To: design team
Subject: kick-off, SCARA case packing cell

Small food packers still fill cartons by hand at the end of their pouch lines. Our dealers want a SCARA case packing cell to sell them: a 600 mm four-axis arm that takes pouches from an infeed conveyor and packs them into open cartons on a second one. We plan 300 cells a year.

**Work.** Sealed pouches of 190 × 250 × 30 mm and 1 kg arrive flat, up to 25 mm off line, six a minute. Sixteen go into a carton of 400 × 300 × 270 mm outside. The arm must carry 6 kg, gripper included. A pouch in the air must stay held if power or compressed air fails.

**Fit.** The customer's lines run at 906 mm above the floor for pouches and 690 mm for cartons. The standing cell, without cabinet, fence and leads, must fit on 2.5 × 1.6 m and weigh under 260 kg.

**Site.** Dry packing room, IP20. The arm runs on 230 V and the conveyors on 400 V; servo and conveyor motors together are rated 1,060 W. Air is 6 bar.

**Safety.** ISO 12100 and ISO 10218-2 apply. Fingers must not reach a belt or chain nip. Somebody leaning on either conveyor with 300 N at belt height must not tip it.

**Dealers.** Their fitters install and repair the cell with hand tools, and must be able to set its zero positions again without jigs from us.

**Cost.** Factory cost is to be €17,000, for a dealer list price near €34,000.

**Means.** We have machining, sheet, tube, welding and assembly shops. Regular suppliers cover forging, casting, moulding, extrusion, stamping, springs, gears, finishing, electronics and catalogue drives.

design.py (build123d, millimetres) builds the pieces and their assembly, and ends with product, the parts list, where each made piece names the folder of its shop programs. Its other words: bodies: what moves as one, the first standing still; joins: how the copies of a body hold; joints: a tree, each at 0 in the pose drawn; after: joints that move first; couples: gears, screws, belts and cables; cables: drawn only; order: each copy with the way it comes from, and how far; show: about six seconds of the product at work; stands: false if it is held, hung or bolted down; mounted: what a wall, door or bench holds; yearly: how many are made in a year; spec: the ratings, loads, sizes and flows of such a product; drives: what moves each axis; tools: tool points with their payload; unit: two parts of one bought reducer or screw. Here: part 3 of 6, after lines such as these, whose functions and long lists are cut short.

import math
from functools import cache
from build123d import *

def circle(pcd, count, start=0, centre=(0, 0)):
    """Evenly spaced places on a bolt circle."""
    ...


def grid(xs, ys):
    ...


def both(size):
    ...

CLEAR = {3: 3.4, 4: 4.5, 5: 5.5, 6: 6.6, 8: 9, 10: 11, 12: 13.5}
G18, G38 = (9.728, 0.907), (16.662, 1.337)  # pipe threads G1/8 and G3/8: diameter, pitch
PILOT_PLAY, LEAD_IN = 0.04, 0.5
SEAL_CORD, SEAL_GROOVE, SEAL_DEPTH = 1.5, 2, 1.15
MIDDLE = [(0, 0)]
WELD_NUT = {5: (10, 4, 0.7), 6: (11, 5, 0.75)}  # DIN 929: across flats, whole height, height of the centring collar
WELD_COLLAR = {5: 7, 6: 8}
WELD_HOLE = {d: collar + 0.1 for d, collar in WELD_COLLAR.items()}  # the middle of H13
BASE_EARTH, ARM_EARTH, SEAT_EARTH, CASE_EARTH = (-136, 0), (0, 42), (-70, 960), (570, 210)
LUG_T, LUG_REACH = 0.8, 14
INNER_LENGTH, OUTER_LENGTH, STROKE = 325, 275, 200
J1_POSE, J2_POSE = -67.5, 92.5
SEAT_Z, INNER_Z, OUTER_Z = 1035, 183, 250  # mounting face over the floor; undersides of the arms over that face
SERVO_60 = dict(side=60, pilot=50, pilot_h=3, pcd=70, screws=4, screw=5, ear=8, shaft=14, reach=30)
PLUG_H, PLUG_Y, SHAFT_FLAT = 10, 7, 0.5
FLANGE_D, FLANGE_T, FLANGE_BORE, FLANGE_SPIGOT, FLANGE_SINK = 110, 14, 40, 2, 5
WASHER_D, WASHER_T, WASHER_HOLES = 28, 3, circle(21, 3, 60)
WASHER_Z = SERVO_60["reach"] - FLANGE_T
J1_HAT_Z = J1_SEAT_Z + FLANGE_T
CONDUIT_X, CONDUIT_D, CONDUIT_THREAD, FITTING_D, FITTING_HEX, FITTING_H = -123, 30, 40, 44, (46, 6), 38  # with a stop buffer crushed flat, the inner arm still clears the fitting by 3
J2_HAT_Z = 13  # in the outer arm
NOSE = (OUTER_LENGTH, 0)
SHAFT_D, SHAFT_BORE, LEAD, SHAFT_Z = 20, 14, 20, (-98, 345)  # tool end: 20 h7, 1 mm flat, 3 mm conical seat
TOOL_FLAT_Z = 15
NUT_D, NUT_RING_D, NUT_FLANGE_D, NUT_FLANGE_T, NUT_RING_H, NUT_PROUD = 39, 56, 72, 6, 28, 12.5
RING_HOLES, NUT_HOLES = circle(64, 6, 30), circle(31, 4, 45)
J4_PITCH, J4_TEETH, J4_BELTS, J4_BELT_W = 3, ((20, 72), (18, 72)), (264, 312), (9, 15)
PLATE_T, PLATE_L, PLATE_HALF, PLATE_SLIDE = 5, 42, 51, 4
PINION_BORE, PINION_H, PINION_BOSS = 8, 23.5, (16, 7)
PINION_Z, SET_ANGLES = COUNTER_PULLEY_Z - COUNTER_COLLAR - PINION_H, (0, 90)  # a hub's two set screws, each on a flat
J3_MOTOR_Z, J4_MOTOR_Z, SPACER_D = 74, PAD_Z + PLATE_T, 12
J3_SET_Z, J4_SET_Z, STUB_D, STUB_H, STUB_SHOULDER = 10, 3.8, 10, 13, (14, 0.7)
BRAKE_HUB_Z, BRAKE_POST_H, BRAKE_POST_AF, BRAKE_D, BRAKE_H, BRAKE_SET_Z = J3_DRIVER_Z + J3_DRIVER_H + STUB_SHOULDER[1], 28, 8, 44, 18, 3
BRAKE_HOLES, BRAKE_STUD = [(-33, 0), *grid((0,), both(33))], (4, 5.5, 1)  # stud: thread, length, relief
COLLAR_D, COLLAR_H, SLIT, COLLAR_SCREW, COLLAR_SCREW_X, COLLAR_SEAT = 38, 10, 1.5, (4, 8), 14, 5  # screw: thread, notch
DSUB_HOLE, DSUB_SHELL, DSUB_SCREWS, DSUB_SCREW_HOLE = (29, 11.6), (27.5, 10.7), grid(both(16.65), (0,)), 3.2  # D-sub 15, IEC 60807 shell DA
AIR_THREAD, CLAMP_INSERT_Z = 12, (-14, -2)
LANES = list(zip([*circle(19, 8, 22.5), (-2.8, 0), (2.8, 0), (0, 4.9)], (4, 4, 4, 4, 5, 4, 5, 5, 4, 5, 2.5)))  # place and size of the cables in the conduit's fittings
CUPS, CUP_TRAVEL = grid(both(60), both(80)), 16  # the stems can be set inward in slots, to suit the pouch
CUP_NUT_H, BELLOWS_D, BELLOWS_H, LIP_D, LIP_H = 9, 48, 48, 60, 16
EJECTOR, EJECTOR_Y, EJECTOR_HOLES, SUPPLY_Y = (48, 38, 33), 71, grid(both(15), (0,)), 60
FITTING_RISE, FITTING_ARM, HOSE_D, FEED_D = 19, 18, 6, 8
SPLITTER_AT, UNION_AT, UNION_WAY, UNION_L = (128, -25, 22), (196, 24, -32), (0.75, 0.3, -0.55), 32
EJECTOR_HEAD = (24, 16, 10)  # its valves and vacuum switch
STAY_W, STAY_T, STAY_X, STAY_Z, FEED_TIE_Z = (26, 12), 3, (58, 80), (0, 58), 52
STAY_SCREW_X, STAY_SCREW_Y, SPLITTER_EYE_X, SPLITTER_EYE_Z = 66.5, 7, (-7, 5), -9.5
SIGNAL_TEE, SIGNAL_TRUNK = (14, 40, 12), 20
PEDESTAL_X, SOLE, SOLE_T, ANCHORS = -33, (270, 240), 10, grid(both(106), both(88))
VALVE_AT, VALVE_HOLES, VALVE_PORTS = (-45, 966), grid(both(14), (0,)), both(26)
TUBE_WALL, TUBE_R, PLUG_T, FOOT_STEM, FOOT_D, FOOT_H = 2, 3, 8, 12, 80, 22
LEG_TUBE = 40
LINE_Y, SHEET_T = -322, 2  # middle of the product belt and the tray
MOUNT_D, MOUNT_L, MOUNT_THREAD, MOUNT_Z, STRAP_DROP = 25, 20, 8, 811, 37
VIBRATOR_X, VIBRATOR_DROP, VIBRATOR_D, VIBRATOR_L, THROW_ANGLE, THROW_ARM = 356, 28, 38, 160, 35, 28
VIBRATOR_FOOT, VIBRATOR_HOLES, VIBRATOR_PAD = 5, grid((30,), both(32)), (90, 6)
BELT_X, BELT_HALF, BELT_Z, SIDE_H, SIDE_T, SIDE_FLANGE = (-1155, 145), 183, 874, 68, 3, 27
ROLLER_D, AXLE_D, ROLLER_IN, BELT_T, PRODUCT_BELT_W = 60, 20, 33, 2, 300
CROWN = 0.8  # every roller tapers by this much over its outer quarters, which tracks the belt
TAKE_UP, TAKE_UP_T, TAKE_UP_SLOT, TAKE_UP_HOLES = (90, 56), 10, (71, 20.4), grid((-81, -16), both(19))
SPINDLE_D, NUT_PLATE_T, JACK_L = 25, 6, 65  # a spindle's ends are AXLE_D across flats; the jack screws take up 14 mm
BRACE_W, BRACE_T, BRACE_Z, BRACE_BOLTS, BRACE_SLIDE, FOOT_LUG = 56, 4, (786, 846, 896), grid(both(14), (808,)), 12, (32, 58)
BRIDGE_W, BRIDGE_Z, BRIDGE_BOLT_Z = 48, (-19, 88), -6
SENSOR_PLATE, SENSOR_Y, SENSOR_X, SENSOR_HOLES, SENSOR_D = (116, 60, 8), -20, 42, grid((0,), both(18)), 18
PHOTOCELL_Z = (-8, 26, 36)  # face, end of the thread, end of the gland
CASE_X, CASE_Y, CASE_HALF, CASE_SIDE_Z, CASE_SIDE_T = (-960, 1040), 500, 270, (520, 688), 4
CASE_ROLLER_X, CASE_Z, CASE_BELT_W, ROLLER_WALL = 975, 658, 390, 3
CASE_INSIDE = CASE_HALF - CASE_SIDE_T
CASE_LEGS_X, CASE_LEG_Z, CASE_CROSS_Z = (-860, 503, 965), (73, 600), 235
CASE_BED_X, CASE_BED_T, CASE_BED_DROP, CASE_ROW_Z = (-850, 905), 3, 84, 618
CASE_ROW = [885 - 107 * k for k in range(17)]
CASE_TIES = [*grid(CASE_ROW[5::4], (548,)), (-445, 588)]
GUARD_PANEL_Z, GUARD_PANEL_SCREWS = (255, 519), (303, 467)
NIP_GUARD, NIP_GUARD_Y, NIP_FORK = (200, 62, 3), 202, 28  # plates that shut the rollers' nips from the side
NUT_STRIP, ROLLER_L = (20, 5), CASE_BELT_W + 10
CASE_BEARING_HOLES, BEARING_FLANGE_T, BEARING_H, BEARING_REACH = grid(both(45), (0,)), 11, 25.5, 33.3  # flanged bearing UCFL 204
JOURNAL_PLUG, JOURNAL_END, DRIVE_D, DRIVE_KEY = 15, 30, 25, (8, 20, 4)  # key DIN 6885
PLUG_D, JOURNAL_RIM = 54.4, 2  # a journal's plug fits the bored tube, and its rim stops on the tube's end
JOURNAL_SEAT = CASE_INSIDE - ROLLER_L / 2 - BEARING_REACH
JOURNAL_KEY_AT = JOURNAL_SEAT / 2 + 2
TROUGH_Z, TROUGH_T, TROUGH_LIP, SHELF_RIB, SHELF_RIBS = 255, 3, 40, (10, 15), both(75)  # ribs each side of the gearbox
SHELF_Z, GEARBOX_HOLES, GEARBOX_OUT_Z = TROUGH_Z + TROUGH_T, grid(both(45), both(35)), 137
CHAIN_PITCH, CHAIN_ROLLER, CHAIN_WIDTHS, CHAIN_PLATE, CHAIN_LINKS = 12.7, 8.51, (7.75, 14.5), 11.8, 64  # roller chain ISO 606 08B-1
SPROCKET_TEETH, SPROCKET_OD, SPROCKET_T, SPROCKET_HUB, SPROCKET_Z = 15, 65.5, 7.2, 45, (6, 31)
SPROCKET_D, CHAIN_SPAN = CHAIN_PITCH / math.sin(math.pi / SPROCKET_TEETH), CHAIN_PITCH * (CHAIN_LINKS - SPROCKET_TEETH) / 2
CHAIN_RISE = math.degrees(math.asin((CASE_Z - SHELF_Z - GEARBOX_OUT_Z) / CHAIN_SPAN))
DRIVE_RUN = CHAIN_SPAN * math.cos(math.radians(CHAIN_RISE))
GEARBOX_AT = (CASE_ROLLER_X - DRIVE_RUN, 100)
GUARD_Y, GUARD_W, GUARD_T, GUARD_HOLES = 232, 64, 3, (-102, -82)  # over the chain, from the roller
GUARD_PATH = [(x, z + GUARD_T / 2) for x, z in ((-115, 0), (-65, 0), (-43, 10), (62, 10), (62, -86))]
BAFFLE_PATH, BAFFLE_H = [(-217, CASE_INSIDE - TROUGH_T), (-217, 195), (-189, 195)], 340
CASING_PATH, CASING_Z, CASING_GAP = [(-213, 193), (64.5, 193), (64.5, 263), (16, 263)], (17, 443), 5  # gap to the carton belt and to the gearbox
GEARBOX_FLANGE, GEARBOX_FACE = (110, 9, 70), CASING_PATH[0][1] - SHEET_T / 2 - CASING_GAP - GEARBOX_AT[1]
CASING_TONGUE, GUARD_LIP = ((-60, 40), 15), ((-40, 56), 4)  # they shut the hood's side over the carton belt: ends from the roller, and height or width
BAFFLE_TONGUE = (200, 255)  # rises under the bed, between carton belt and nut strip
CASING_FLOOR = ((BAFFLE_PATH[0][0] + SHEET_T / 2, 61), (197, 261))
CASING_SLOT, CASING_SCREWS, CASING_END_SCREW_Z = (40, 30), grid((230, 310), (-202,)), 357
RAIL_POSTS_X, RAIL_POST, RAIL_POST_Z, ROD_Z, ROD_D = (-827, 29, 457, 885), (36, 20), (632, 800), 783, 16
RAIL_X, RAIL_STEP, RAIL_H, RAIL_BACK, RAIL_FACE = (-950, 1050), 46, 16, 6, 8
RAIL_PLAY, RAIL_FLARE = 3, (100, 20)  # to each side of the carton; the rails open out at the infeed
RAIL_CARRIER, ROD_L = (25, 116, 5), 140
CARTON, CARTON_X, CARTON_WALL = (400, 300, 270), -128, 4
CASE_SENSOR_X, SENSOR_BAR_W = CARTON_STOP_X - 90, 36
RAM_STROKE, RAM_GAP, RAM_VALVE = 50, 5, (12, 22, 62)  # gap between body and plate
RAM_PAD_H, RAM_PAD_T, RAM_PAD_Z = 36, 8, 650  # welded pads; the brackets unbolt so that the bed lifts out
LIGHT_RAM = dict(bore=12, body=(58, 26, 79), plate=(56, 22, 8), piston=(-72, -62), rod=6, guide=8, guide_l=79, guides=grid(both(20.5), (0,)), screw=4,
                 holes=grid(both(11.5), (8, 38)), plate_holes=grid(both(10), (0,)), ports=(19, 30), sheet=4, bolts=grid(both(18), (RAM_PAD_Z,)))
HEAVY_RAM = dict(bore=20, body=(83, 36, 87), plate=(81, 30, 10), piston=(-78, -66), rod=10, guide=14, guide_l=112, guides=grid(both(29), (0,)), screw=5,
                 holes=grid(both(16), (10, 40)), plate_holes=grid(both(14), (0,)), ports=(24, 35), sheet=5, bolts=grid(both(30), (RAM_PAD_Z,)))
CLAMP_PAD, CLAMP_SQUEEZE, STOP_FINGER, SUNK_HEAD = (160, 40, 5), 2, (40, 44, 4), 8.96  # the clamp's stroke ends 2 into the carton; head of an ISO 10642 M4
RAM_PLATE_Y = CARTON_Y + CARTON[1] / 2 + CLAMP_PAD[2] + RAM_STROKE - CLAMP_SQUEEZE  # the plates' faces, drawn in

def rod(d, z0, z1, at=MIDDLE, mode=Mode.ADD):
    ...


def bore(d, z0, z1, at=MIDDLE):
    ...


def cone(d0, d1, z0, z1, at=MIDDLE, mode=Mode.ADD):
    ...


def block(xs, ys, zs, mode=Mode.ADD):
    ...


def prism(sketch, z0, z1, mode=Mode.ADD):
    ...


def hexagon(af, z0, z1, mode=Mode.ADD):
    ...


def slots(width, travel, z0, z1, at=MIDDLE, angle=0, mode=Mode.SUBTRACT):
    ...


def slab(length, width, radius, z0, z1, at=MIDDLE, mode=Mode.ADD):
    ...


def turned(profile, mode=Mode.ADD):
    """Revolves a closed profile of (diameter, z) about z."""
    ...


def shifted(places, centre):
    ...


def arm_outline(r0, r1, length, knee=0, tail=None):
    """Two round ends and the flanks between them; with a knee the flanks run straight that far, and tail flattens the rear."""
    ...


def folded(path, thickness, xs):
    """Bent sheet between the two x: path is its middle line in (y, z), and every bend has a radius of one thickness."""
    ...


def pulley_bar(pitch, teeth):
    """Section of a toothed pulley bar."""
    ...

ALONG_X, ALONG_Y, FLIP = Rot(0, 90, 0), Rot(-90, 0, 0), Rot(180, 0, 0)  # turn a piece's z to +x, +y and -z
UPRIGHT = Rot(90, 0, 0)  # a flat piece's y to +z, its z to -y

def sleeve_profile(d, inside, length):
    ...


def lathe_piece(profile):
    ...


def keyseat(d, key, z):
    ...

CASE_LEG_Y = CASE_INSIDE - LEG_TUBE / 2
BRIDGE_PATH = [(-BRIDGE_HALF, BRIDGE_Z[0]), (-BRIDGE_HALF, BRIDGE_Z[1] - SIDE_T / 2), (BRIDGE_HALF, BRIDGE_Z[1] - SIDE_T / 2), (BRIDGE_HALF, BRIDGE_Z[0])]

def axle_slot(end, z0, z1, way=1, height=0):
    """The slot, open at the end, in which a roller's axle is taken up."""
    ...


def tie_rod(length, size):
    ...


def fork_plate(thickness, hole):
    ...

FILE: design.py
@cache
def make_drum_plate():
    """Holds the drum motor's axle by its flats, in a closed eye; the belt is taken up at the idler only."""
    with BuildSketch() as eye:
        with Locations((-ROLLER_IN, 0)):
            Circle(SPINDLE_D / 2 + 0.2)
            Rectangle(2 * SPINDLE_D, TAKE_UP_SLOT[1], mode=Mode.INTERSECT)
    with BuildPart() as plate:
        slab(*TAKE_UP, 8, 0, TAKE_UP_T, [(-TAKE_UP[0] / 2, 0)])
        prism(eye.sketch, 0, TAKE_UP_T, Mode.SUBTRACT)
        bore(CLEAR[6], 0, TAKE_UP_T, TAKE_UP_HOLES)
    return plate.part


@cache
def make_nut_plate():
    return fork_plate(NUT_PLATE_T, 6)


@cache
def make_bridge():
    with BuildPart() as bridge:
        folded(BRIDGE_PATH, SIDE_T, both(BRIDGE_W / 2))
        with Locations(UPRIGHT):
            slots(CLEAR[6], 36, *both(BELT_HALF + SIDE_T), [(0, BRIDGE_BOLT_Z + 18)], 90)
        bore(CLEAR[5], BRIDGE_Z[1] - SIDE_T, BRIDGE_Z[1], shifted(SENSOR_HOLES, (0, SENSOR_Y)))
    return bridge.part


@cache
def make_sensor_plate():
    with BuildPart() as plate:
        slab(*SENSOR_PLATE[:2], 4, 0, SENSOR_PLATE[2])
        bore(CLEAR[5], 0, SENSOR_PLATE[2], SENSOR_HOLES)
        bore(SENSOR_D + 0.4, 0, SENSOR_PLATE[2], [(SENSOR_X, 0)])
    return plate.part


# ================================================================ carton conveyor
CASE_M6 = [(CASE_X[0] - x, CASE_Z + z) for x, z in TAKE_UP_HOLES]
CASE_BEARING_BOLTS = shifted(CASE_BEARING_HOLES, (CASE_ROLLER_X, CASE_Z))
CASE_BED_HALF, TROUGH_HALF = CASE_INSIDE - CASE_BED_T / 2, CASE_INSIDE - TROUGH_T / 2
CASE_BED_PATH = [(-CASE_BED_HALF, -CASE_BED_DROP), (-CASE_BED_HALF, -CASE_BED_T / 2), (CASE_BED_HALF, -CASE_BED_T / 2), (CASE_BED_HALF, -CASE_BED_DROP)]
CASE_BED_Z = CASE_Z + ROLLER_D / 2
TROUGH_H, TROUGH_X = CASE_SIDE_Z[0] + 10 - TROUGH_Z, (CASE_LEGS_X[1] + LEG_TUBE / 2, CASE_LEGS_X[2] - LEG_TUBE / 2)
TROUGH_PATH = [(-TROUGH_HALF, TROUGH_LIP), (-TROUGH_HALF, TROUGH_T / 2), (TROUGH_HALF, TROUGH_T / 2), (TROUGH_HALF, TROUGH_H)]
DRIVE_Y = ROLLER_L / 2 + 1
GUARD_SCREWS = [(CASE_ROLLER_X + x, GUARD_Y) for x in GUARD_HOLES]
JOURNAL_TIP = JOURNAL_SEAT + JOURNAL_END
JOURNAL = [(0, -JOURNAL_PLUG), (PLUG_D - 1, -JOURNAL_PLUG), (PLUG_D - PILOT_PLAY, LEAD_IN - JOURNAL_PLUG), (PLUG_D - PILOT_PLAY, -JOURNAL_RIM), *grid((ROLLER_D - 2,), (-JOURNAL_RIM, 0)), (DRIVE_D - 0.02, 0),
           (DRIVE_D - 0.02, JOURNAL_SEAT), (AXLE_D - 0.02, JOURNAL_SEAT), (AXLE_D - 0.02, JOURNAL_TIP - 1), (AXLE_D - 2, JOURNAL_TIP), (0, JOURNAL_TIP)]
GUARD_PANEL_HOLES = grid(CASE_LEGS_X[1:], GUARD_PANEL_SCREWS)
RAIL_POST_H = RAIL_POST_Z[1] - RAIL_POST_Z[0]


@cache
def make_case_side():
    """Flat: x along the conveyor, y up from the floor."""
    with BuildPart() as side:
        slab(CASE_X[1] - CASE_X[0], CASE_SIDE_Z[1] - CASE_SIDE_Z[0], 3, 0, CASE_SIDE_T, [(sum(CASE_X) / 2, sum(CASE_SIDE_Z) / 2)])
        axle_slot(CASE_X[0], 0, CASE_SIDE_T, height=CASE_Z)
        bore(CLEAR[6], 0, CASE_SIDE_T, CASE_M6)
        bore(CLEAR[5], 0, CASE_SIDE_T, grid(CASE_ROW, (CASE_ROW_Z,)))
        bore(CLEAR[6], 0, CASE_SIDE_T, CASE_TIES)
        bore(CLEAR[10], 0, CASE_SIDE_T, CASE_BEARING_BOLTS)
    return side.part


@cache
def make_case_tie_rod():
    return tie_rod(2 * CASE_INSIDE, 6)


@cache
def make_nip_guard():
    """Origin on the roller's axis; x runs back under the bed, y up."""
    length, height, thickness = NIP_GUARD
    with BuildPart() as guard:
        slab(length, height, 3, 0, thickness, [(length / 2, ROLLER_D / 2 - CASE_BED_T - height / 2)])
        bore(NIP_FORK, 0, thickness)
    return guard.part

@cache
def make_guard_panel():
    """Comes off for the gear motor. Flat: x along the conveyor, y up from the floor."""
    first, last = CASE_LEGS_X[1:]
    with BuildPart() as panel:
        slab(last - first + LEG_TUBE, GUARD_PANEL_Z[1] - GUARD_PANEL_Z[0], 3, 0, SHEET_T, [((first + last) / 2, sum(GUARD_PANEL_Z) / 2)])
        bore(CLEAR[5], 0, SHEET_T, GUARD_PANEL_HOLES)
    return panel.part


@cache
def make_case_bed():
    with BuildPart() as bed:
        folded(CASE_BED_PATH, CASE_BED_T, CASE_BED_X)
        with Locations(UPRIGHT):
            bore(CLEAR[5], *both(CASE_HALF), grid(CASE_ROW, (CASE_ROW_Z - CASE_BED_Z,)))
        bore(WELD_HOLE[5], -CASE_BED_T, 0, GUARD_SCREWS)
    return bed.part


@cache
def make_nut_strip():
    with BuildPart() as strip:
        slab(CASE_ROW[0] - CASE_ROW[-1] + NUT_STRIP[0], NUT_STRIP[0], 3, 0, NUT_STRIP[1], [((CASE_ROW[0] + CASE_ROW[-1]) / 2, 0)])
        bore(5, 0, NUT_STRIP[1], grid(CASE_ROW, (0,)))
    return strip.part


@cache
def make_belt_guard():
    """Hood over the roller's sprocket; y runs along the conveyor."""
    with BuildPart() as guard:
        folded(GUARD_PATH, GUARD_T, both(GUARD_W / 2))
        block((GUARD_W / 2, GUARD_W / 2 + GUARD_LIP[1]), GUARD_LIP[0], [GUARD_PATH[2][1] + z for z in both(GUARD_T / 2)])
        bore(CLEAR[5], 0, GUARD_T, grid((0,), GUARD_HOLES))
        with Locations(Pos(0, GUARD_PATH[-1][0], SHELF_Z + CASING_END_SCREW_Z - CASE_BED_Z) * ALONG_Y):
            bore(WELD_HOLE[5], *both(GUARD_T))
    return guard.part


@cache
def make_baffle():
    """x runs up from the shelf, y along the conveyor."""
    (end, wall), (_, side) = BAFFLE_PATH[:2]
    with BuildPart() as baffle:
        folded(BAFFLE_PATH, SHEET_T, (0, BAFFLE_H))
        block((BAFFLE_H, CASE_BED_Z - CASE_BED_T - 2 - SHELF_Z), [end + y for y in both(SHEET_T / 2)], BAFFLE_TONGUE)
        block((0, TROUGH_T), (end - SHEET_T, end + SHEET_T), (wall - TROUGH_T, wall), Mode.SUBTRACT)
        bore(WELD_HOLE[5], side - SHEET_T, side + SHEET_T, CASING_SCREWS)
    return baffle.part


@cache
def make_belt_casing():
    """Slides out past the roller's end; x runs up from the shelf, y along the conveyor."""
    (start, side), (end, _), (_, far), _ = CASING_PATH
    (tip, root), tongue = CASING_TONGUE
    sheet, axis, room = (side - SHEET_T, side + SHEET_T), CASE_Z - SHELF_Z, ROLLER_D / 2 + BELT_T + CASING_GAP
    with BuildPart() as casing:
        folded(CASING_PATH, SHEET_T, CASING_Z)
        bore(2 * room, *sheet, [(axis, 0)])
        block((axis - room, CASING_Z[1]), (start, 0), sheet, Mode.SUBTRACT)
        slab(tongue, root - tip, 3, side - SHEET_T / 2, side + SHEET_T / 2, [(axis + room + tongue / 2, (tip + root) / 2)])
        block((BAFFLE_H, CASING_Z[1]), (0, end + SHEET_T), (far - 3 * SHEET_T, far + SHEET_T), Mode.SUBTRACT)
        block([GEARBOX_OUT_Z + x for x in both(CASING_SLOT[1] / 2)], (start, CASING_SLOT[0] / 2 - DRIVE_RUN), sheet, Mode.SUBTRACT)
        bore(CLEAR[5], *sheet, CASING_SCREWS)
        with Locations(Pos(CASING_END_SCREW_Z, end, GUARD_Y) * ALONG_Y):
            bore(CLEAR[5], *both(SHEET_T))
    return casing.part


@cache
def make_casing_floor():
    """Shuts the casing from below, round the leg; origin under the roller's middle."""
    xs, ys = CASING_FLOOR
    with BuildPart() as floor:
        slab(xs[1] - xs[0], ys[1] - ys[0], 3, 0, SHEET_T, [(sum(xs) / 2, sum(ys) / 2)])
        slab(LEG_TUBE + 4, LEG_TUBE + 4, TUBE_R, 0, SHEET_T, [(CASE_LEGS_X[2] - CASE_ROLLER_X, CASE_LEG_Y)], Mode.SUBTRACT)
    return floor.part


SHELF_RIB_L = 2 * (CASE_INSIDE - 2 * TROUGH_T)


@cache
def make_shelf_rib():
    with BuildPart() as rib:
        block(both(SHELF_RIB[0] / 2), both(SHELF_RIB[1] / 2), both(SHELF_RIB_L / 2))
    return rib.part


@cache
def make_sensor_bar():
    """Origin on the photocell; y runs down."""
    drop = ROD_Z - RAIL_POST_Z[0]
    with BuildPart() as bar:
        slab(SENSOR_BAR_W, drop + SENSOR_BAR_W / 2, 5, 0, CASE_SIDE_T, [(0, drop / 2 - SENSOR_BAR_W / 4)])
        bore(SENSOR_D + 0.4, 0, CASE_SIDE_T)
    return bar.part


def ram_y(ram):
    """The front face of a cylinder's body, from the conveyor's middle."""
    return RAM_PLATE_Y + ram["plate"][2] + RAM_GAP


def bracket_path(ram):
    shelf_z, leg_y = ROD_Z - (ram["body"][1] + ram["sheet"]) / 2, CASE_HALF + RAM_PAD_T + ram["sheet"] / 2
    return [(ram_y(ram), shelf_z), (leg_y, shelf_z), (leg_y, RAIL_POST_Z[0])]


def finger_path(ram):
    half = ram["plate"][0] / 2
    return [(-half, STOP_FINGER[1]), (-half, STOP_FINGER[2] / 2), (half, STOP_FINGER[2] / 2)]


def ram_bracket(ram):
    """y from the conveyor's middle, z from the floor."""
    path, sheet = bracket_path(ram), ram["sheet"]
    leg_y, shelf_z = path[1]
    with BuildPart() as bracket:
        folded(path, sheet, both(ram["body"][0] / 2))
        bore(ram["screw"], shelf_z - sheet, ROD_Z, shifted(ram["holes"], (0, ram_y(ram))))
        with Locations(Pos(0, leg_y) * UPRIGHT):
            bore(CLEAR[6], *both(sheet), ram["bolts"])
    return bracket.part


def ram_pad(ram):
    """Flat: y up from the floor."""
    with BuildPart() as pad:
        slab(ram["body"][0], RAM_PAD_H, 3, 0, RAM_PAD_T, [(0, RAM_PAD_Z)])
        bore(6, 0, RAM_PAD_T, ram["bolts"])
    return pad.part


def ram_finger(ram):
    """Origin on the cylinder's plate; y along the flow, z toward the carton."""
    with BuildPart() as finger:
        folded(finger_path(ram), STOP_FINGER[2], both(STOP_FINGER[0] / 2))
        bore(CLEAR[ram["screw"]], 0, STOP_FINGER[2], [(y, x) for x, y in ram["plate_holes"]])
    return finger.part


@cache
def make_cylinder_bracket():
    return ram_bracket(LIGHT_RAM)


@cache
def make_outfeed_bracket():
    return ram_bracket(HEAVY_RAM)


@cache
def make_cylinder_pad():
    return ram_pad(LIGHT_RAM)


@cache
def make_outfeed_pad():
    return ram_pad(HEAVY_RAM)


@cache
def make_stop_finger():
    return ram_finger(LIGHT_RAM)


@cache
def make_outfeed_finger():
    return ram_finger(HEAVY_RAM)


@cache
def make_clamp_pad():
    length, height, thickness = CLAMP_PAD
    with BuildPart() as pad:
        slab(length, height, 8, 0, thickness)
        bore(CLEAR[4], 0, thickness, LIGHT_RAM["plate_holes"])
        cone(SUNK_HEAD, CLEAR[4], thickness, thickness - (SUNK_HEAD - CLEAR[4]) / 2, LIGHT_RAM["plate_holes"], Mode.SUBTRACT)
    return pad.part


@cache
def make_drive_guard():
    with BuildPart() as guard:
        folded(TROUGH_PATH, TROUGH_T, TROUGH_X)
        slots(CLEAR[8], 12, 0, TROUGH_T, shifted(GEARBOX_HOLES, GEARBOX_AT))
        bore(WELD_HOLE[6], 0, TROUGH_T, [CASE_EARTH])
    return guard.part


def crowned(face):
    """Outside of a roller, from end to end."""
    return [(ROLLER_D - CROWN, -face / 2), *grid((ROLLER_D,), both(face / 4)), (ROLLER_D - CROWN, face / 2)]


TUBE_END, PLUG_END = ROLLER_L / 2 - JOURNAL_RIM, ROLLER_L / 2 - JOURNAL_PLUG - 1
ROLLER_TUBE = [*crowned(2 * TUBE_END), *grid((PLUG_D,), (TUBE_END, PLUG_END)), *grid((ROLLER_D - 2 * ROLLER_WALL,), (PLUG_END, -PLUG_END)), *grid((PLUG_D,), (-PLUG_END, -TUBE_END))]


@cache
def make_roller_tube():
    return lathe_piece(ROLLER_TUBE)


@cache
def make_plain_journal():
    return lathe_piece(JOURNAL)


@cache
def make_roller_journal():
    with BuildPart() as journal:
        turned(JOURNAL)
        keyseat(DRIVE_D, DRIVE_KEY, JOURNAL_KEY_AT)
    return journal.part


@cache
def make_rail_post():
    rod_z = ROD_Z - RAIL_POST_Z[0]
    with BuildPart() as part:
        block(both(RAIL_POST[0] / 2), both(RAIL_POST[1] / 2), (0, RAIL_POST_H))
        with Locations(UPRIGHT):
            bore(ROD_D + 0.2, *both(RAIL_POST[1]), [(0, rod_z)])
        bore(8, rod_z, RAIL_POST_H)
    return part.part


@cache
def make_rail_rod():
    return lathe_piece(sleeve_profile(ROD_D, 0, ROD_L))


@cache
def make_rail_carrier():
    with BuildPart() as carrier:
        slab(*RAIL_CARRIER[:2], 4, 0, RAIL_CARRIER[2])
        bore(CLEAR[5], 0, RAIL_CARRIER[2], grid((0,), both(RAIL_STEP)))
    return carrier.part


# ================================================================ standard parts
def shank(d, length):
    tip = min(0.12 * d, 0.6)
    turned([(0, 0), (d, 0), (d, tip - length), (d - 2 * tip, -length), (0, -length)])


@cache
def cap_screw(d, length):
    """ISO 4762."""
    head, key = {3: (5.5, 2.5), 4: (7, 3), 5: (8.5, 4), 6: (10, 5), 8: (13, 6)}[d]
    with BuildPart() as screw:
        shank(d, length)
        turned([(0, 0), (head, 0), (head, 0.9 * d), (head - 0.2 * d, d), (0, d)])
        hexagon(key, 0.45 * d, d, Mode.SUBTRACT)
    return screw.part


@cache
def button_screw(d, length):
    """ISO 7380."""
    head, key, high = {3: 5.7, 4: 7.6, 5: 9.5, 6: 10.5}[d], {3: 2, 4: 2.5, 5: 3, 6: 4}[d], 0.55 * d
    with BuildPart() as screw:
        shank(d, length)
        turned([(0, 0), (head, 0), (head, 0.15 * high), (0.85 * head, 0.55 * high), (0.5 * head, high), (0, high)])
        hexagon(key, 0.4 * high, high, Mode.SUBTRACT)
    return screw.part


@cache
def sunk_screw(length):
    """ISO 10642, M4."""
    with BuildPart() as screw:
        shank(4, length)
        cone(SUNK_HEAD, 4, 0, (4 - SUNK_HEAD) / 2)
        hexagon(2.5, -1.8, 0, Mode.SUBTRACT)
    return screw.part


@cache
def hex_bolt(d, length):
    """ISO 4017."""
    flats, high = {5: (8, 3.5), 6: (10, 4), 8: (13, 5.3), 10: (16, 6.4)}[d]
    with BuildPart() as bolt:
        shank(d, length)
        hexagon(flats, 0, high)
    return bolt.part


@cache
def set_screw(d, length):
    """ISO 4026."""
    with BuildPart() as screw:
        shank(d, length)
        hexagon(d / 2, -d / 2, 0, Mode.SUBTRACT)
    return screw.part


@cache
def nut(d, flats, high):
    with BuildPart() as part:
        hexagon(flats, 0, high)
        bore(d, 0, high)
    return part.part


@cache
def locking_nut():
    """ISO 7040, M6."""
    with BuildPart() as part:
        hexagon(10, 0, 5.2)
        cone(9.4, 8, 5.2, 7)
        bore(6, 0, 7)
    return part.part


@cache
def ring(d, inside, high):
    """Washers, buffers, standoffs and the rings of a bearing."""
    return lathe_piece(sleeve_profile(d, inside, high))


@cache
def dowel(d, length):
    return lathe_piece([(0, 0), (0.8 * d, 0), (d, 0.1 * d), (d, length - 0.1 * d), (0.8 * d, length), (0, length)])


@cache
def o_ring(inside):
    with BuildPart() as seal:
        Torus((inside + SEAL_CORD) / 2, SEAL_CORD / 2)
    return seal.part


@cache
def parallel_key(width, length, high):
    with BuildPart() as key:
        slots(width, length - width, 0, high, mode=Mode.ADD)
    return key.part


@cache
def weld_nut(d):
    """DIN 929; its collar lies under z = 0, in the sheet."""
    flats, high, collar = WELD_NUT[d]
    with BuildPart() as part:
        hexagon(flats, 0, high - collar)
        rod(WELD_COLLAR[d] - 0.1, -collar, 0)
        bore(d, -collar, high)
    return part.part


@cache
def cable_lug(d):
    """A ring lug with its barrel toward +x."""
    with BuildPart() as lug:
        rod(2 * d, 0, LUG_T)
        block((0, LUG_REACH), both(2), (0, LUG_T))
        with Locations(Pos(0, 0, 2.5) * ALONG_X):
            rod(4.5, LUG_REACH - 7, LUG_REACH)
        bore(d + 0.3, 0, LUG_T)
    return lug.part


@cache
def cable_tie(side, room, radius):
    """Round a square tube on the origin and what lies along its +y face."""
    with BuildPart() as tie:
        for band, mode in ((1.3, Mode.ADD), (0, Mode.SUBTRACT)):
            slab(side + 2 * band, side + room + 2 * band, radius + band, *both(2.4), [(0, room / 2)], mode)
    return tie.part


# ================================================================ bought units of the arm
def rotor_profile(frame, length, play):
    shaft, drum = frame["shaft"] + 1 + play, 0.5 * frame["side"] + 6 * play
    return [(0, 10 - length - play), (shaft, 10 - length - play), (shaft, 28 - length - play), (drum, 28 - length - play), (drum, play - 14), (shaft, play - 14), (shaft, frame["pilot_h"]), (0, frame["pilot_h"])]


def servo_case(frame, length, plugs):
    """Mounting face at z = 0, body below; power and encoder plugs on the -x side."""
    side, holes = frame["side"], circle(frame["pcd"], 4, 45)
    relief = frame["pcd"] / 2 / math.sqrt(2) - frame["screw"] - 0.3 + 10
    with BuildPart() as case:
        slab(side, side, side / 10, 20 - length, 0)
        slab(side - 2, side - 2, side / 10, -length, 20 - length)
        slab(20, 20, frame["screw"], -length, -frame["ear"], grid(both(relief), both(relief)), Mode.SUBTRACT)
        rod(frame["pilot"] - PILOT_PLAY, 0, frame["pilot_h"])
        bore(CLEAR[frame["screw"]], -frame["ear"], 0, holes[:: 4 // frame["screws"]])
        for y in both(PLUG_Y):
            block((-side / 2 - PLUG_H, 2 - side / 2), (y - 5, y + 5), (-plugs - 8, 8 - plugs))
        turned(rotor_profile(frame, length, 0.1), Mode.SUBTRACT)
    return case.part


def servo_rotor(frame, length):
    d, reach = frame["shaft"] - 0.01, frame["reach"]
    with BuildPart() as rotor:
        turned(rotor_profile(frame, length, 0))
        rod(d, 0, reach)
        if frame["screws"] == 4:
            with Locations(Pos(0, 0, reach - 10) * ALONG_X):
                slots(4.98, 11, 0, d / 2 + 2, mode=Mode.ADD)
            bore(4, reach - 12, reach)
        else:
            block((frame["shaft"] / 2 - SHAFT_FLAT, d), both(d), (6, reach), Mode.SUBTRACT)
    return rotor.part


def flexspline(gear):
    cup, top = gear["cup"], gear["height"] - 1
    with BuildPart() as hat:
        turned([(gear["hat_seal"] - 4, 0), (gear["od"] - PILOT_PLAY, 0), (gear["od"] - PILOT_PLAY, 3), (gear["hat_seal"] - 4, 3), (gear["hat_seal"] - 4, 2),
                (cup, 2), (cup, top), (cup - 1.4, top), (cup - 1.4, 1.3), (gear["hat_seal"] - 4, 1.3)])
        bore(CLEAR[gear["screw"]], 0, 3, gear["fixed"])
    return hat.part


def roller_race(gear, play):
    race, middle = gear["spline"] + 2 + play, gear["ring"] / 2 + 2
    return [(race, middle - 3), (race + 6, middle), (race, middle + 3), (race, gear["ring"])]


def roller_bearing_ring(gear):
    with BuildPart() as outer:
        turned([(gear["spline"] + 2.1, 3), *roller_race(gear, 0.1), (gear["od"] - PILOT_PLAY, gear["ring"]), (gear["od"] - PILOT_PLAY, 3)])
        bore(CLEAR[gear["screw"]], 3, gear["ring"], gear["fixed"])
    return outer.part


def circular_spline(gear):
    """With the inner ring of the crossed roller bearing."""
    out, top, teeth = gear["spline"] - PILOT_PLAY, gear["height"], gear["cup"] + 0.2
    with BuildPart() as spline:
        turned([(gear["spline"] + 2, 4), *roller_race(gear, 0), (out, gear["ring"]), (out, top - LEAD_IN), (out - 1, top), (teeth, top), (teeth, gear["ring"]), (teeth + 4, gear["ring"]), (teeth + 4, 4)])
        bore(gear["screw"], top - 10, top, gear["output"])
    return spline.part


def wave_generator(gear):
    cam, top, shaft = gear["cup"] - 1.6, gear["height"] - 2, SERVO_60["shaft"]
    with BuildPart() as generator:
        turned([(shaft, -3), (35, -3), (35, top - 9), (cam, top - 9), (cam, top), (WASHER_D + 1, top), (WASHER_D + 1, WASHER_Z), (shaft, WASHER_Z)])
        block((0, shaft / 2 + 2.3), both(2.5), (-3, WASHER_Z), Mode.SUBTRACT)
        bore(3, WASHER_Z - 9, WASHER_Z, WASHER_HOLES)
    return generator.part


def ball_screw_spline():
    """Hollow shaft with its helical track and three straight ones, which run out at the tool end; origin there."""
    length, track = SHAFT_Z[1] - SHAFT_Z[0], SHAFT_D / 2 + 0.5
    with BuildPart() as one_turn:
        with BuildSketch(Plane.XZ):
            with Locations((track, 0)):
                Circle(1.6)
        sweep(path=Edge.make_helix(LEAD, LEAD, track), is_frenet=True)
    with BuildPart() as shaft:
        turned([(SHAFT_BORE, 0), (SHAFT_D - 1, 0), (SHAFT_D - 0.02, LEAD_IN), (SHAFT_D - 0.02, length - LEAD_IN), (SHAFT_D - 1, length), (SHAFT_BORE, length)])
        for z in range(2 * LEAD + 6, length - LEAD - COLLAR_H, LEAD):
            add(one_turn.part.moved(Pos(0, 0, z) * Rot(0, 0, 10)), mode=Mode.SUBTRACT)
        bore(2.6, 0, length - COLLAR_H - 2, circle(2 * track, 3, 97))
        block((-SHAFT_D, 1 - SHAFT_D / 2), both(SHAFT_D), (TOOL_FLAT_Z - 5, TOOL_FLAT_Z + 5), Mode.SUBTRACT)
        with Locations(Pos(0, 0, TOOL_FLAT_Z) * ALONG_X):
            cone(3, 0, SHAFT_D / 2, SHAFT_D / 2 - 1.5, mode=Mode.SUBTRACT)
    return shaft.part


def nut_race(play):
    top = NUT_FLANGE_T - NUT_PROUD - 3
    return [(NUT_D - PILOT_PLAY + play, top - 22 - play), (46 + play, top - 22 - play), (46 + play, top + play), (NUT_D - PILOT_PLAY + play, top + play)]


def ball_nut(length):
    """The turning nut; origin in the face that carries its pulley."""
    with BuildPart() as part:
        turned([(SHAFT_D + 0.05, -length), (NUT_D - PILOT_PLAY, -length), *nut_race(0), (NUT_D - PILOT_PLAY, 0), (SHAFT_D + 0.05, 0)])
        bore(4, -10, 0, NUT_HOLES)
    return part.part


@cache
def nut_support():
    top, inside, od = NUT_FLANGE_T - NUT_PROUD, NUT_D - PILOT_PLAY + 0.1, NUT_RING_D - PILOT_PLAY
    with BuildPart() as support:
        turned([(inside, top - NUT_RING_H), *nut_race(0.1), (inside, top), (NUT_FLANGE_D, top), (NUT_FLANGE_D, -NUT_PROUD), (od, -NUT_PROUD), (od, top - NUT_RING_H)])
        bore(CLEAR[4], -NUT_PROUD, top, RING_HOLES)
    return support.part


def brake_magnet():
    """Origin at the foot of the hub. The disc floats on its square hub, with room all round, so the magnet needs no pilot."""
    low = J3_MOTOR_Z + PLATE_T + BRAKE_POST_H - BRAKE_HUB_Z
    with BuildPart() as brake:
        rod(BRAKE_D, low, low + BRAKE_H)
        for x, y in BRAKE_HOLES:
            slots(10, 16, low, low + BRAKE_H, [(x * 25 / 33, y * 25 / 33)], 90 * (x == 0), Mode.ADD)
        turned([(0, low), (30, low), (30, 8.9), (37.4, 8.9), (37.4, 12.1), (STUB_D + 2, 12.1), (STUB_D + 2, low + BRAKE_H), (0, low + BRAKE_H)], Mode.SUBTRACT)
        bore(CLEAR[4], low, low + BRAKE_H, BRAKE_HOLES)
    return brake.part


def brake_disc():
    with BuildPart() as disc:
        slab(20, 20, 2, 0, 9)
        rod(36, 9, 12)
        bore(STUB_D, 0, 12)
        with Locations(set_screw_axes(BRAKE_SET_Z)):
            bore(4, 0, 10)
    return disc.part


def set_screw_axes(z):
    return [Pos(0, 0, z) * Rot(0, 0, a) * ALONG_X for a in SET_ANGLES]


def pinion():
    with BuildPart() as pulley:
        rod(PINION_BOSS[0], 0, PINION_BOSS[1])
        prism(pulley_bar(J4_PITCH, J4_TEETH[1][0]), PINION_BOSS[1], PINION_H)
        bore(PINION_BORE, 0, PINION_H)
        with Locations(set_screw_axes(PINION_BOSS[1] / 2)):
            bore(4, 0, PINION_BOSS[0] / 2)
    return pulley.part


def belt(d0, d1, centres, back, width):
    with BuildPart() as loop:
        for extra, mode in ((back, Mode.ADD), (0, Mode.SUBTRACT)):
            prism(arm_outline(d0 / 2 + extra, d1 / 2 + extra, centres), *both(width / 2), mode)
    return loop.part


@cache
def conduit_fitting():
    with BuildPart() as fitting:
        rod(CONDUIT_THREAD, -14, 0)
        hexagon(FITTING_HEX[0], 0, FITTING_HEX[1])
        turned([(0, FITTING_HEX[1]), (FITTING_D, FITTING_HEX[1]), (FITTING_D, FITTING_H - 3), (FITTING_D - 4, FITTING_H), (0, FITTING_H)])
        bore(CONDUIT_D + 0.6, -14, FITTING_H)
    return fitting.part


@cache
def cable_clamp():
    """The fitting's rubber insert, which grips each cable in a hole of its own."""
    with BuildPart() as insert:
        rod(CONDUIT_D + 0.6, *CLAMP_INSERT_Z)
        for at, d in LANES:
            bore(d, *CLAMP_INSERT_Z, [at])
    return insert.part


def panel_part(d, thread, high, deep, inside=0):
    """A socket, lamp, button or air coupling with its lock nut, on a panel's face at z = 0."""
    with BuildPart() as part:
        turned([(inside, -deep), (thread, -deep), (thread, 0), (d, 0), (d, 0.3 * high), (0.85 * d, 0.3 * high), (0.85 * d, 0.85 * high), (0.7 * d, high), (inside, high)])
    return part.part


def round_plug(d, length):
    with BuildPart() as plug:
        turned([(0.85 * d, 0), (d + 2, 0), (d + 2, 0.45 * length), (0.8 * d, 0.55 * length), (0.7 * d, 0.9 * length), (0.5 * d, length), (0, length), (0, 7), (0.85 * d, 7)])
    return plug.part


@cache
def dsub_socket():
    with BuildPart() as socket:
        slab(39.2, 12.5, 1, 0, 1)
        slab(25, 8, 2, 1, 7)
        slab(*DSUB_SHELL, 2, -9, 0)
        rod(5, 1, 6, DSUB_SCREWS)
        rod(3, -6, 0, DSUB_SCREWS)
    return socket.part


# ================================================================ bought parts of the gripper
@cache
def cup_fitting():
    with BuildPart() as fitting:
        turned([(10, 9), (G38[0], 9), (G38[0], 0), (28, 0), (28, -CUP_NUT_H), (18, -CUP_NUT_H), (18, -CUP_NUT_H - 4), (10, -CUP_NUT_H - 4)])
    return fitting.part


@cache
def cup_bellows():
    folds = [(BELLOWS_D - 8 * (k % 2), -11 - 4.4 * k) for k in range(9)]
    return lathe_piece([(18, 0), (27, 0), *folds, (42, -BELLOWS_H), (34, -BELLOWS_H), *[(d - 6, z) for d, z in folds[-2::-1]], (23, -4), (18, -4)])


@cache
def cup_lip():
    return lathe_piece([(34, 0), (44, 0), (47, -7), (LIP_D, 1 - LIP_H), (LIP_D - 1, -LIP_H), (42, -8), (34, -3)])


@cache
def cup_filter():
    with BuildPart() as mesh:
        rod(34, -1, 0)
        bore(3, -1, 0, [*MIDDLE, *circle(11, 6), *circle(22, 12)])
    return mesh.part


@cache
def push_in(*ways):
    """A push-in elbow or tee for 6 mm hose, on a G1/8 stud; ways are the directions of its arms along x."""
    with BuildPart() as fitting:
        rod(G18[0], -7, 0)
        hexagon(13, 0, 6)
        rod(12, 6, FITTING_RISE + 6)
        with Locations(Pos(0, 0, FITTING_RISE) * ALONG_X):
            for way in ways:
                rod(12.5, 0, way * FITTING_ARM)
                bore(HOSE_D + 0.2, 0, way * FITTING_ARM)
        bore(5, -7, FITTING_RISE)
    return fitting.part


@cache
def hose_splitter():
    """Union tee: the run along y, the branch up, and an eye for a screw below."""
    with BuildPart() as tee:
        with Locations(ALONG_Y):
            rod(12.5, *both(FITTING_ARM))
        rod(12, 0, FITTING_ARM)
        with Locations(Pos(0, 0, SPLITTER_EYE_Z) * ALONG_X):
            rod(9, *SPLITTER_EYE_X)
            bore(CLEAR[4], *SPLITTER_EYE_X)
        with Locations(ALONG_Y):
            bore(HOSE_D + 0.2, *both(FITTING_ARM))
        bore(FEED_D + 0.2, 0, FITTING_ARM)
    return tee.part


def signal_tee():
    """A socket at each end for an ejector's lead, and one toward -x for the spiral lead."""
    with BuildPart() as tee:
        slab(*SIGNAL_TEE[:2], 3, 0, SIGNAL_TEE[2])
        with Locations(Pos(0, 0, SIGNAL_TEE[2] / 2) * ALONG_X):
            rod(10, -SIGNAL_TRUNK, 0)
        bore(CLEAR[4], 0, SIGNAL_TEE[2])
    return tee.part


def feed_tie():
    """Round the hose on the origin and the stay toward -x."""
    back = SPLITTER_EYE_X[0] - STAY_T
    with BuildPart() as tie:
        for band, mode in ((1.3, Mode.ADD), (0, Mode.SUBTRACT)):
            with BuildSketch() as loop:
                with Locations(((back + FEED_D / 2) / 2, 0)):
                    Rectangle(FEED_D / 2 - back + 2 * band, STAY_W[1] + 2 * band)
                fillet(loop.vertices().group_by(Axis.X)[-1], STAY_W[1] / 2 - 0.5 + band)
            prism(loop.sketch, *both(2.4), mode)
    return tie.part


@cache
def hose_union():
    return lathe_piece(sleeve_profile(12.5, HOSE_D + 0.2, UNION_L))


@cache
def ejector(side):
    """Air comes in at +x and leaves by the silencer at -x; the vacuum port and the head with valves and switch are on top."""
    length, width, high = EJECTOR
    jet, port = side * (SUPPLY_Y - EJECTOR_Y), side * (CUPS[1][1] - EJECTOR_Y)
    with BuildPart() as body:
        slab(length, width, 3, 0, high)
        slab(*EJECTOR_HEAD[:2], 2, high, high + EJECTOR_HEAD[2], [(2 + (EJECTOR_HEAD[0] - length) / 2, jet + side)])
        with Locations(Pos(0, jet, high / 2) * ALONG_X):
            rod(13, length / 2, length / 2 + 14)
            rod(15, -length / 2 - 30, -length / 2)
            bore(HOSE_D + 0.2, -length / 2 - 30, length / 2 + 14)
        bore(G18[0], high - 9, high, [(0, port)])
        bore(5, high / 2, high, [(0, port)])
        with Locations(Pos(0, 0, high / 2) * ALONG_Y):
            bore(4, jet, port)
        bore(4, 0, 10, EJECTOR_HOLES)
    return body.part


# ================================================================ bought parts of the cell
@cache
def floor_anchor():
    """What stands above the floor: stud, washer and nut."""
    with BuildPart() as anchor:
        rod(12, 0, SOLE_T + 24)
        rod(24, SOLE_T, SOLE_T + 2.5)
        hexagon(18, SOLE_T + 2.5, SOLE_T + 13)
    return anchor.part


FOOT_BALL = [(0, 7), (10, 7), (18, 12), (18, 17), (14, FOOT_H)]  # the stem's head in its socket


@cache
def foot_pad():
    return lathe_piece([(0, 0), (FOOT_D - 2, 0), (FOOT_D, 2), (FOOT_D, 9), (FOOT_D - 8, 13), (30, FOOT_H - 2), (24, FOOT_H + 6), (14, FOOT_H + 6), *FOOT_BALL[::-1]])


@cache
def foot_stem():
    with BuildPart() as stem:
        turned([*FOOT_BALL, (14, FOOT_H + 6), (0, FOOT_H + 6)])
        hexagon(14, FOOT_H + 6, FOOT_H + 15)
        rod(FOOT_STEM, FOOT_H + 15, 125)
    return stem.part

@cache
def bolt_down_foot():
    """A steel pad on a fixed stem, with a lug toward -x for a floor anchor."""
    width, reach = FOOT_LUG
    with BuildPart() as foot:
        turned([(0, 0), (FOOT_D, 0), (FOOT_D, SOLE_T), (30, FOOT_H - 2), (24, FOOT_H + 6), (0, FOOT_H + 6)])
        add(foot_stem())
        slots(width, reach, 0, SOLE_T, [(-reach / 2, 0)], mode=Mode.ADD)
        bore(CLEAR[12], 0, SOLE_T, [(-reach, 0)])
    return foot.part


def air_valve():
    with BuildPart() as valve:
        slab(76, 27, 2, 0, 18)
        slab(36, 24, 3, 0, 22, [(56, 0)])
        with Locations(Pos(0, 0, 9) * ALONG_Y):
            rod(12, -26, 0, grid(VALVE_PORTS, (0,)))
            bore(FEED_D + 0.2, -26, -5, grid(VALVE_PORTS, (0,)))
        block(VALVE_PORTS, (-10, -5), (6, 12), Mode.SUBTRACT)
        bore(CLEAR[4], 0, 18, VALVE_HOLES)
    return valve.part


def vibrator():
    """Origin in the foot's face, over the motor's axis. The motor swings on the foot's pivot, so it pushes only along its arm."""
    axis, (foot_x, foot_y) = Pos(0, 0, -VIBRATOR_DROP), VIBRATOR_HOLES[1]
    with BuildPart() as body:
        slab(30, 2 * foot_y + 16, 3, -VIBRATOR_FOOT, 0, [(foot_x - 4, 0)])
        with Locations(axis * ALONG_Y * Rot(0, 0, -THROW_ANGLE)):
            rod(VIBRATOR_D, *both(VIBRATOR_L / 2))
            slots(16, THROW_ARM, *both(20), [(THROW_ARM / 2, 0)], mode=Mode.ADD)
        with Locations(axis * Pos(0, -40) * ALONG_X):
            rod(12, -34, 0)
        bore(CLEAR[5], -VIBRATOR_FOOT, 0, VIBRATOR_HOLES)
    return body.part


@cache
def rubber_mount():
    with BuildPart() as mount:
        rod(MOUNT_D, 0, MOUNT_L)
        bore(6, 0, MOUNT_THREAD)
        bore(6, MOUNT_L - MOUNT_THREAD, MOUNT_L)
    return mount.part


@cache
def photocell():
    with BuildPart() as cell:
        rod(SENSOR_D, *PHOTOCELL_Z[:2])
        rod(12, *PHOTOCELL_Z[1:])
    return cell.part


@cache
def roller_axle(half, side_t, face, driven=False):
    """The fixed spindle of a roller, located by the shoulders of its flats. An idler's is tapped across for the jack screws; the drum's holds its motor and lead."""
    shoulder, end = half - side_t - NUT_PLATE_T - 0.5, half + TAKE_UP_T + 2
    with BuildPart() as axle:
        rod(SPINDLE_D, *both(end))
        rod(ROLLER_D - 8 if driven else SPINDLE_D + 8, *both(face / 2 - 8))
        for y, z in grid(both(1), both(1)):
            block(both(SPINDLE_D), (y * AXLE_D / 2, y * SPINDLE_D), (z * shoulder, z * end), Mode.SUBTRACT)
        if not driven:
            with Locations([Pos(0, 0, z) * ALONG_X for z in both(half + TAKE_UP_T / 2)]):
                bore(6, *both(SPINDLE_D / 2))
    return axle.part


@cache
def roller_shell(face):
    end, neck, inside = face / 2, face / 2 - 7.9, SPINDLE_D + 0.1
    return lathe_piece([(inside, -end), *crowned(face), (inside, end), (inside, neck), (ROLLER_D - 4, neck), (ROLLER_D - 4, -neck), (inside, -neck)])


INSERT_SCREW, SPROCKET_SCREW = Pos(0, 0, BEARING_REACH - 4.7) * ALONG_X, Pos(0, 0, SPROCKET_Z[1] - 6.5) * ALONG_Y


@cache
def flanged_housing():
    with BuildPart() as housing:
        for way in (0, 180):
            prism(arm_outline(30, 11.5, CASE_BEARING_HOLES[1][0]).rotate(Axis.Z, way), 0, BEARING_FLANGE_T)
        rod(56, BEARING_FLANGE_T, BEARING_H)
        turned([(0, 0), (30.1, 0), (30.1, 7.9), (36.1, 7.9), (36.1, 20.1), (30.1, 20.1), (30.1, BEARING_H), (0, BEARING_H)], Mode.SUBTRACT)
        bore(12, 0, BEARING_FLANGE_T, CASE_BEARING_HOLES)
    return housing.part


@cache
def bearing_insert():
    with BuildPart() as insert:
        turned([(AXLE_D, 3), (30, 3), (30, 8), (36, 8), (36, 20), (30, 20), (30, BEARING_REACH), (AXLE_D, BEARING_REACH)])
        with Locations(INSERT_SCREW):
            bore(6, 0, 15)
    return insert.part


def gear_motor():
    """Worm gearbox on its foot at z = 0, with the motor and its fan cowl toward -x and the output flange toward +y."""
    flange, thickness, neck = GEARBOX_FLANGE
    with BuildPart() as unit:
        with Locations(Pos(0, 0, 100) * ALONG_Y):
            slab(120, 200, 14, -45, 45)
        with Locations(Pos(0, 0, 87) * ALONG_X):
            turned([(0, -60), (120, -60), (120, -74), (112, -74), (112, -205), (134, -205), (134, -262), (112, -280), (0, -280)])
            with PolarLocations(60, 18):
                block(both(6), both(1.5), (-205, -80))
            with PolarLocations(34, 12):
                block(both(14), both(3), (-280, -277), Mode.SUBTRACT)
        block((-180, -100), both(40), (140, 185))
        with Locations(Pos(0, 0, GEARBOX_OUT_Z) * ALONG_Y):
            rod(neck, 0, GEARBOX_FACE)
            rod(flange, GEARBOX_FACE - thickness, GEARBOX_FACE)
            turned([(0, -30.1), (50.2, -30.1), (50.2, 30.1), (DRIVE_D + 0.1, 30.1), (DRIVE_D + 0.1, GEARBOX_FACE), (0, GEARBOX_FACE)], Mode.SUBTRACT)
        bore(8, 0, 16, GEARBOX_HOLES)
    return unit.part


def gear_motor_shaft():
    start = DRIVE_Y - GEARBOX_AT[1]
    with BuildPart() as shaft:
        rod(50, -30, 30)
        rod(DRIVE_D, 30, start)
        rod(DRIVE_D - 0.02, start, start + JOURNAL_SEAT)
        keyseat(DRIVE_D, DRIVE_KEY, start + JOURNAL_SEAT / 2 + 1)
    return shaft.part


@cache
def sprocket():
    seat_r, flank = CHAIN_ROLLER / 2 + 0.05, math.radians(30)
    root = Vector(-seat_r * math.sin(flank), seat_r * math.cos(flank))
    tip = root + Vector(math.cos(flank), math.sin(flank)) * 6
    with BuildSketch() as wheel:
        Circle(SPROCKET_OD / 2)
        with PolarLocations(SPROCKET_D / 2, SPROCKET_TEETH):
            Circle(seat_r, mode=Mode.SUBTRACT)
            Polygon((root.X, -root.Y), (tip.X, -tip.Y), (tip.X, tip.Y), (root.X, root.Y), align=None, mode=Mode.SUBTRACT)
    with BuildPart() as part:
        prism(wheel.sketch, SPROCKET_Z[0], SPROCKET_Z[0] + SPROCKET_T)
        rod(SPROCKET_HUB, SPROCKET_Z[0] + SPROCKET_T, SPROCKET_Z[1])
        bore(DRIVE_D, *SPROCKET_Z)
        block((0, DRIVE_D / 2 + 3.3), both(DRIVE_KEY[0] / 2), SPROCKET_Z, Mode.SUBTRACT)
        with Locations(SPROCKET_SCREW):
            bore(6, 0, SPROCKET_HUB / 2)
    return part.part


def roller_chain():
    step, straight, radius = 360 / SPROCKET_TEETH, CHAIN_SPAN / CHAIN_PITCH, SPROCKET_D / 2
    rollers = []
    for link in range(CHAIN_LINKS):
        lower, run = divmod(link + straight + (90 - CHAIN_RISE) / step, CHAIN_LINKS / 2)
        turn = math.radians(90 - step * max(run - straight, 0))
        x, y = min(run, straight) * CHAIN_PITCH + radius * math.cos(turn), radius * math.sin(turn)
        rollers.append((CHAIN_SPAN - x, -y) if lower % 2 else (x, y))
    inner, outer = CHAIN_WIDTHS
    with BuildPart() as chain:
        rod(CHAIN_ROLLER, *both(inner / 2), rollers)
        with Locations([(0, 0, z) for z in both((inner + outer) / 4)]):
            add(belt(SPROCKET_D - CHAIN_PLATE, SPROCKET_D - CHAIN_PLATE, CHAIN_SPAN, CHAIN_PLATE, (outer - inner) / 2))
    return chain.part


def rail_length(section):
    """A section in (y, z) along the rail, which is bent outward at the infeed."""
    knee = Plane.YZ.offset(RAIL_X[0] + RAIL_FLARE[0]) * section.face()
    add(Solid.extrude(knee, (RAIL_X[1] - RAIL_X[0] - RAIL_FLARE[0], 0, 0)))
    add(Solid.extrude(knee, (-RAIL_FLARE[0], 0, -RAIL_FLARE[1])))


@cache
def rail_back():
    with BuildSketch() as section:
        Rectangle(RAIL_H, RAIL_BACK, align=(Align.CENTER, Align.MIN))
    with BuildPart() as back:
        rail_length(section.sketch)
        bore(5, 0, RAIL_BACK, grid(RAIL_POSTS_X, (0,)))
    return back.part


@cache
def rail_face():
    with BuildSketch() as section:
        Rectangle(RAIL_H - 2, RAIL_FACE, align=(Align.CENTER, Align.MIN))
        chamfer(section.vertices().group_by(Axis.Y)[-1], 3)
    with BuildPart() as face:
        rail_length(section.sketch)
    return face.part


@cache
def clamp_lever():
    """Origin at the tip of its M8 stud."""
    with BuildPart() as lever:
        turned([(0, 0), (6.5, 0), (8, 0.8), (8, 18), (14, 18), (17, 44), (12, 48), (0, 48)])
        with Locations(Pos(0, 0, 40) * Rot(0, 70, 0)):
            slab(8, 12, 3, 0, 72)
    return lever.part


def ram_body(ram):
    """A guided air cylinder with its valve on top. Origin in the front face; z along the stroke, y up."""
    (width, height, length), piston = ram["body"], ram["piston"]
    with BuildPart() as body:
        slab(width, height, 2, -length, 0)
        block(both(RAM_VALVE[0] / 2), (height / 2, height / 2 + RAM_VALVE[1]), (-length, RAM_VALVE[2] - length))
        bore(ram["bore"], piston[0], piston[1] + RAM_STROKE)
        bore(ram["rod"] + 0.1, piston[1], 0)
        bore(ram["guide"] + 0.1, -length, 0, ram["guides"])
        bore(HOSE_D + 0.2, -length, 14 - length, [(0, ram["ports"][0])])
        with Locations(ALONG_Y):
            bore(CLEAR[ram["screw"]], *both(height / 2), ram["holes"])
    return body.part


def ram_rod(ram):
    """Piston, rods and plate of that cylinder, drawn in."""
    face = RAM_GAP + ram["plate"][2]
    with BuildPart() as slide:
        slab(*ram["plate"][:2], 2, RAM_GAP, face)
        rod(ram["bore"] - 0.1, *ram["piston"])
        rod(ram["rod"], ram["piston"][1], RAM_GAP)
        rod(ram["guide"], -ram["guide_l"], RAM_GAP, ram["guides"])
        bore(ram["screw"], RAM_GAP, face, ram["plate_holes"])
    return slide.part


def carton():
    with BuildPart() as box:
        block(both(CARTON[0] / 2), both(CARTON[1] / 2), (0, CARTON[2]))
        block(both(CARTON[0] / 2 - CARTON_WALL), both(CARTON[1] / 2 - CARTON_WALL), (CARTON_WALL, CARTON[2]), Mode.SUBTRACT)
    return box.part


# ================================================================ where things stand
BASE = Pos(0, 0, SEAT_Z)
INNER = BASE * Rot(0, 0, J1_POSE) * Pos(0, 0, INNER_Z)
OUTER = INNER * Pos(INNER_LENGTH, 0, OUTER_Z - INNER_Z) * Rot(0, 0, J2_POSE)
QUILL = OUTER * Pos(*NOSE)
TOOL = QUILL * Pos(0, 0, SHAFT_Z[0]) * Rot(0, 0, -J1_POSE - J2_POSE)  # the gripper stands square to the belts
J1, J2 = BASE * Pos(0, 0, J1_HAT_Z), OUTER * Pos(0, 0, J2_HAT_Z) * FLIP
MOTOR_FACE = Pos(0, 0, -FLANGE_T)
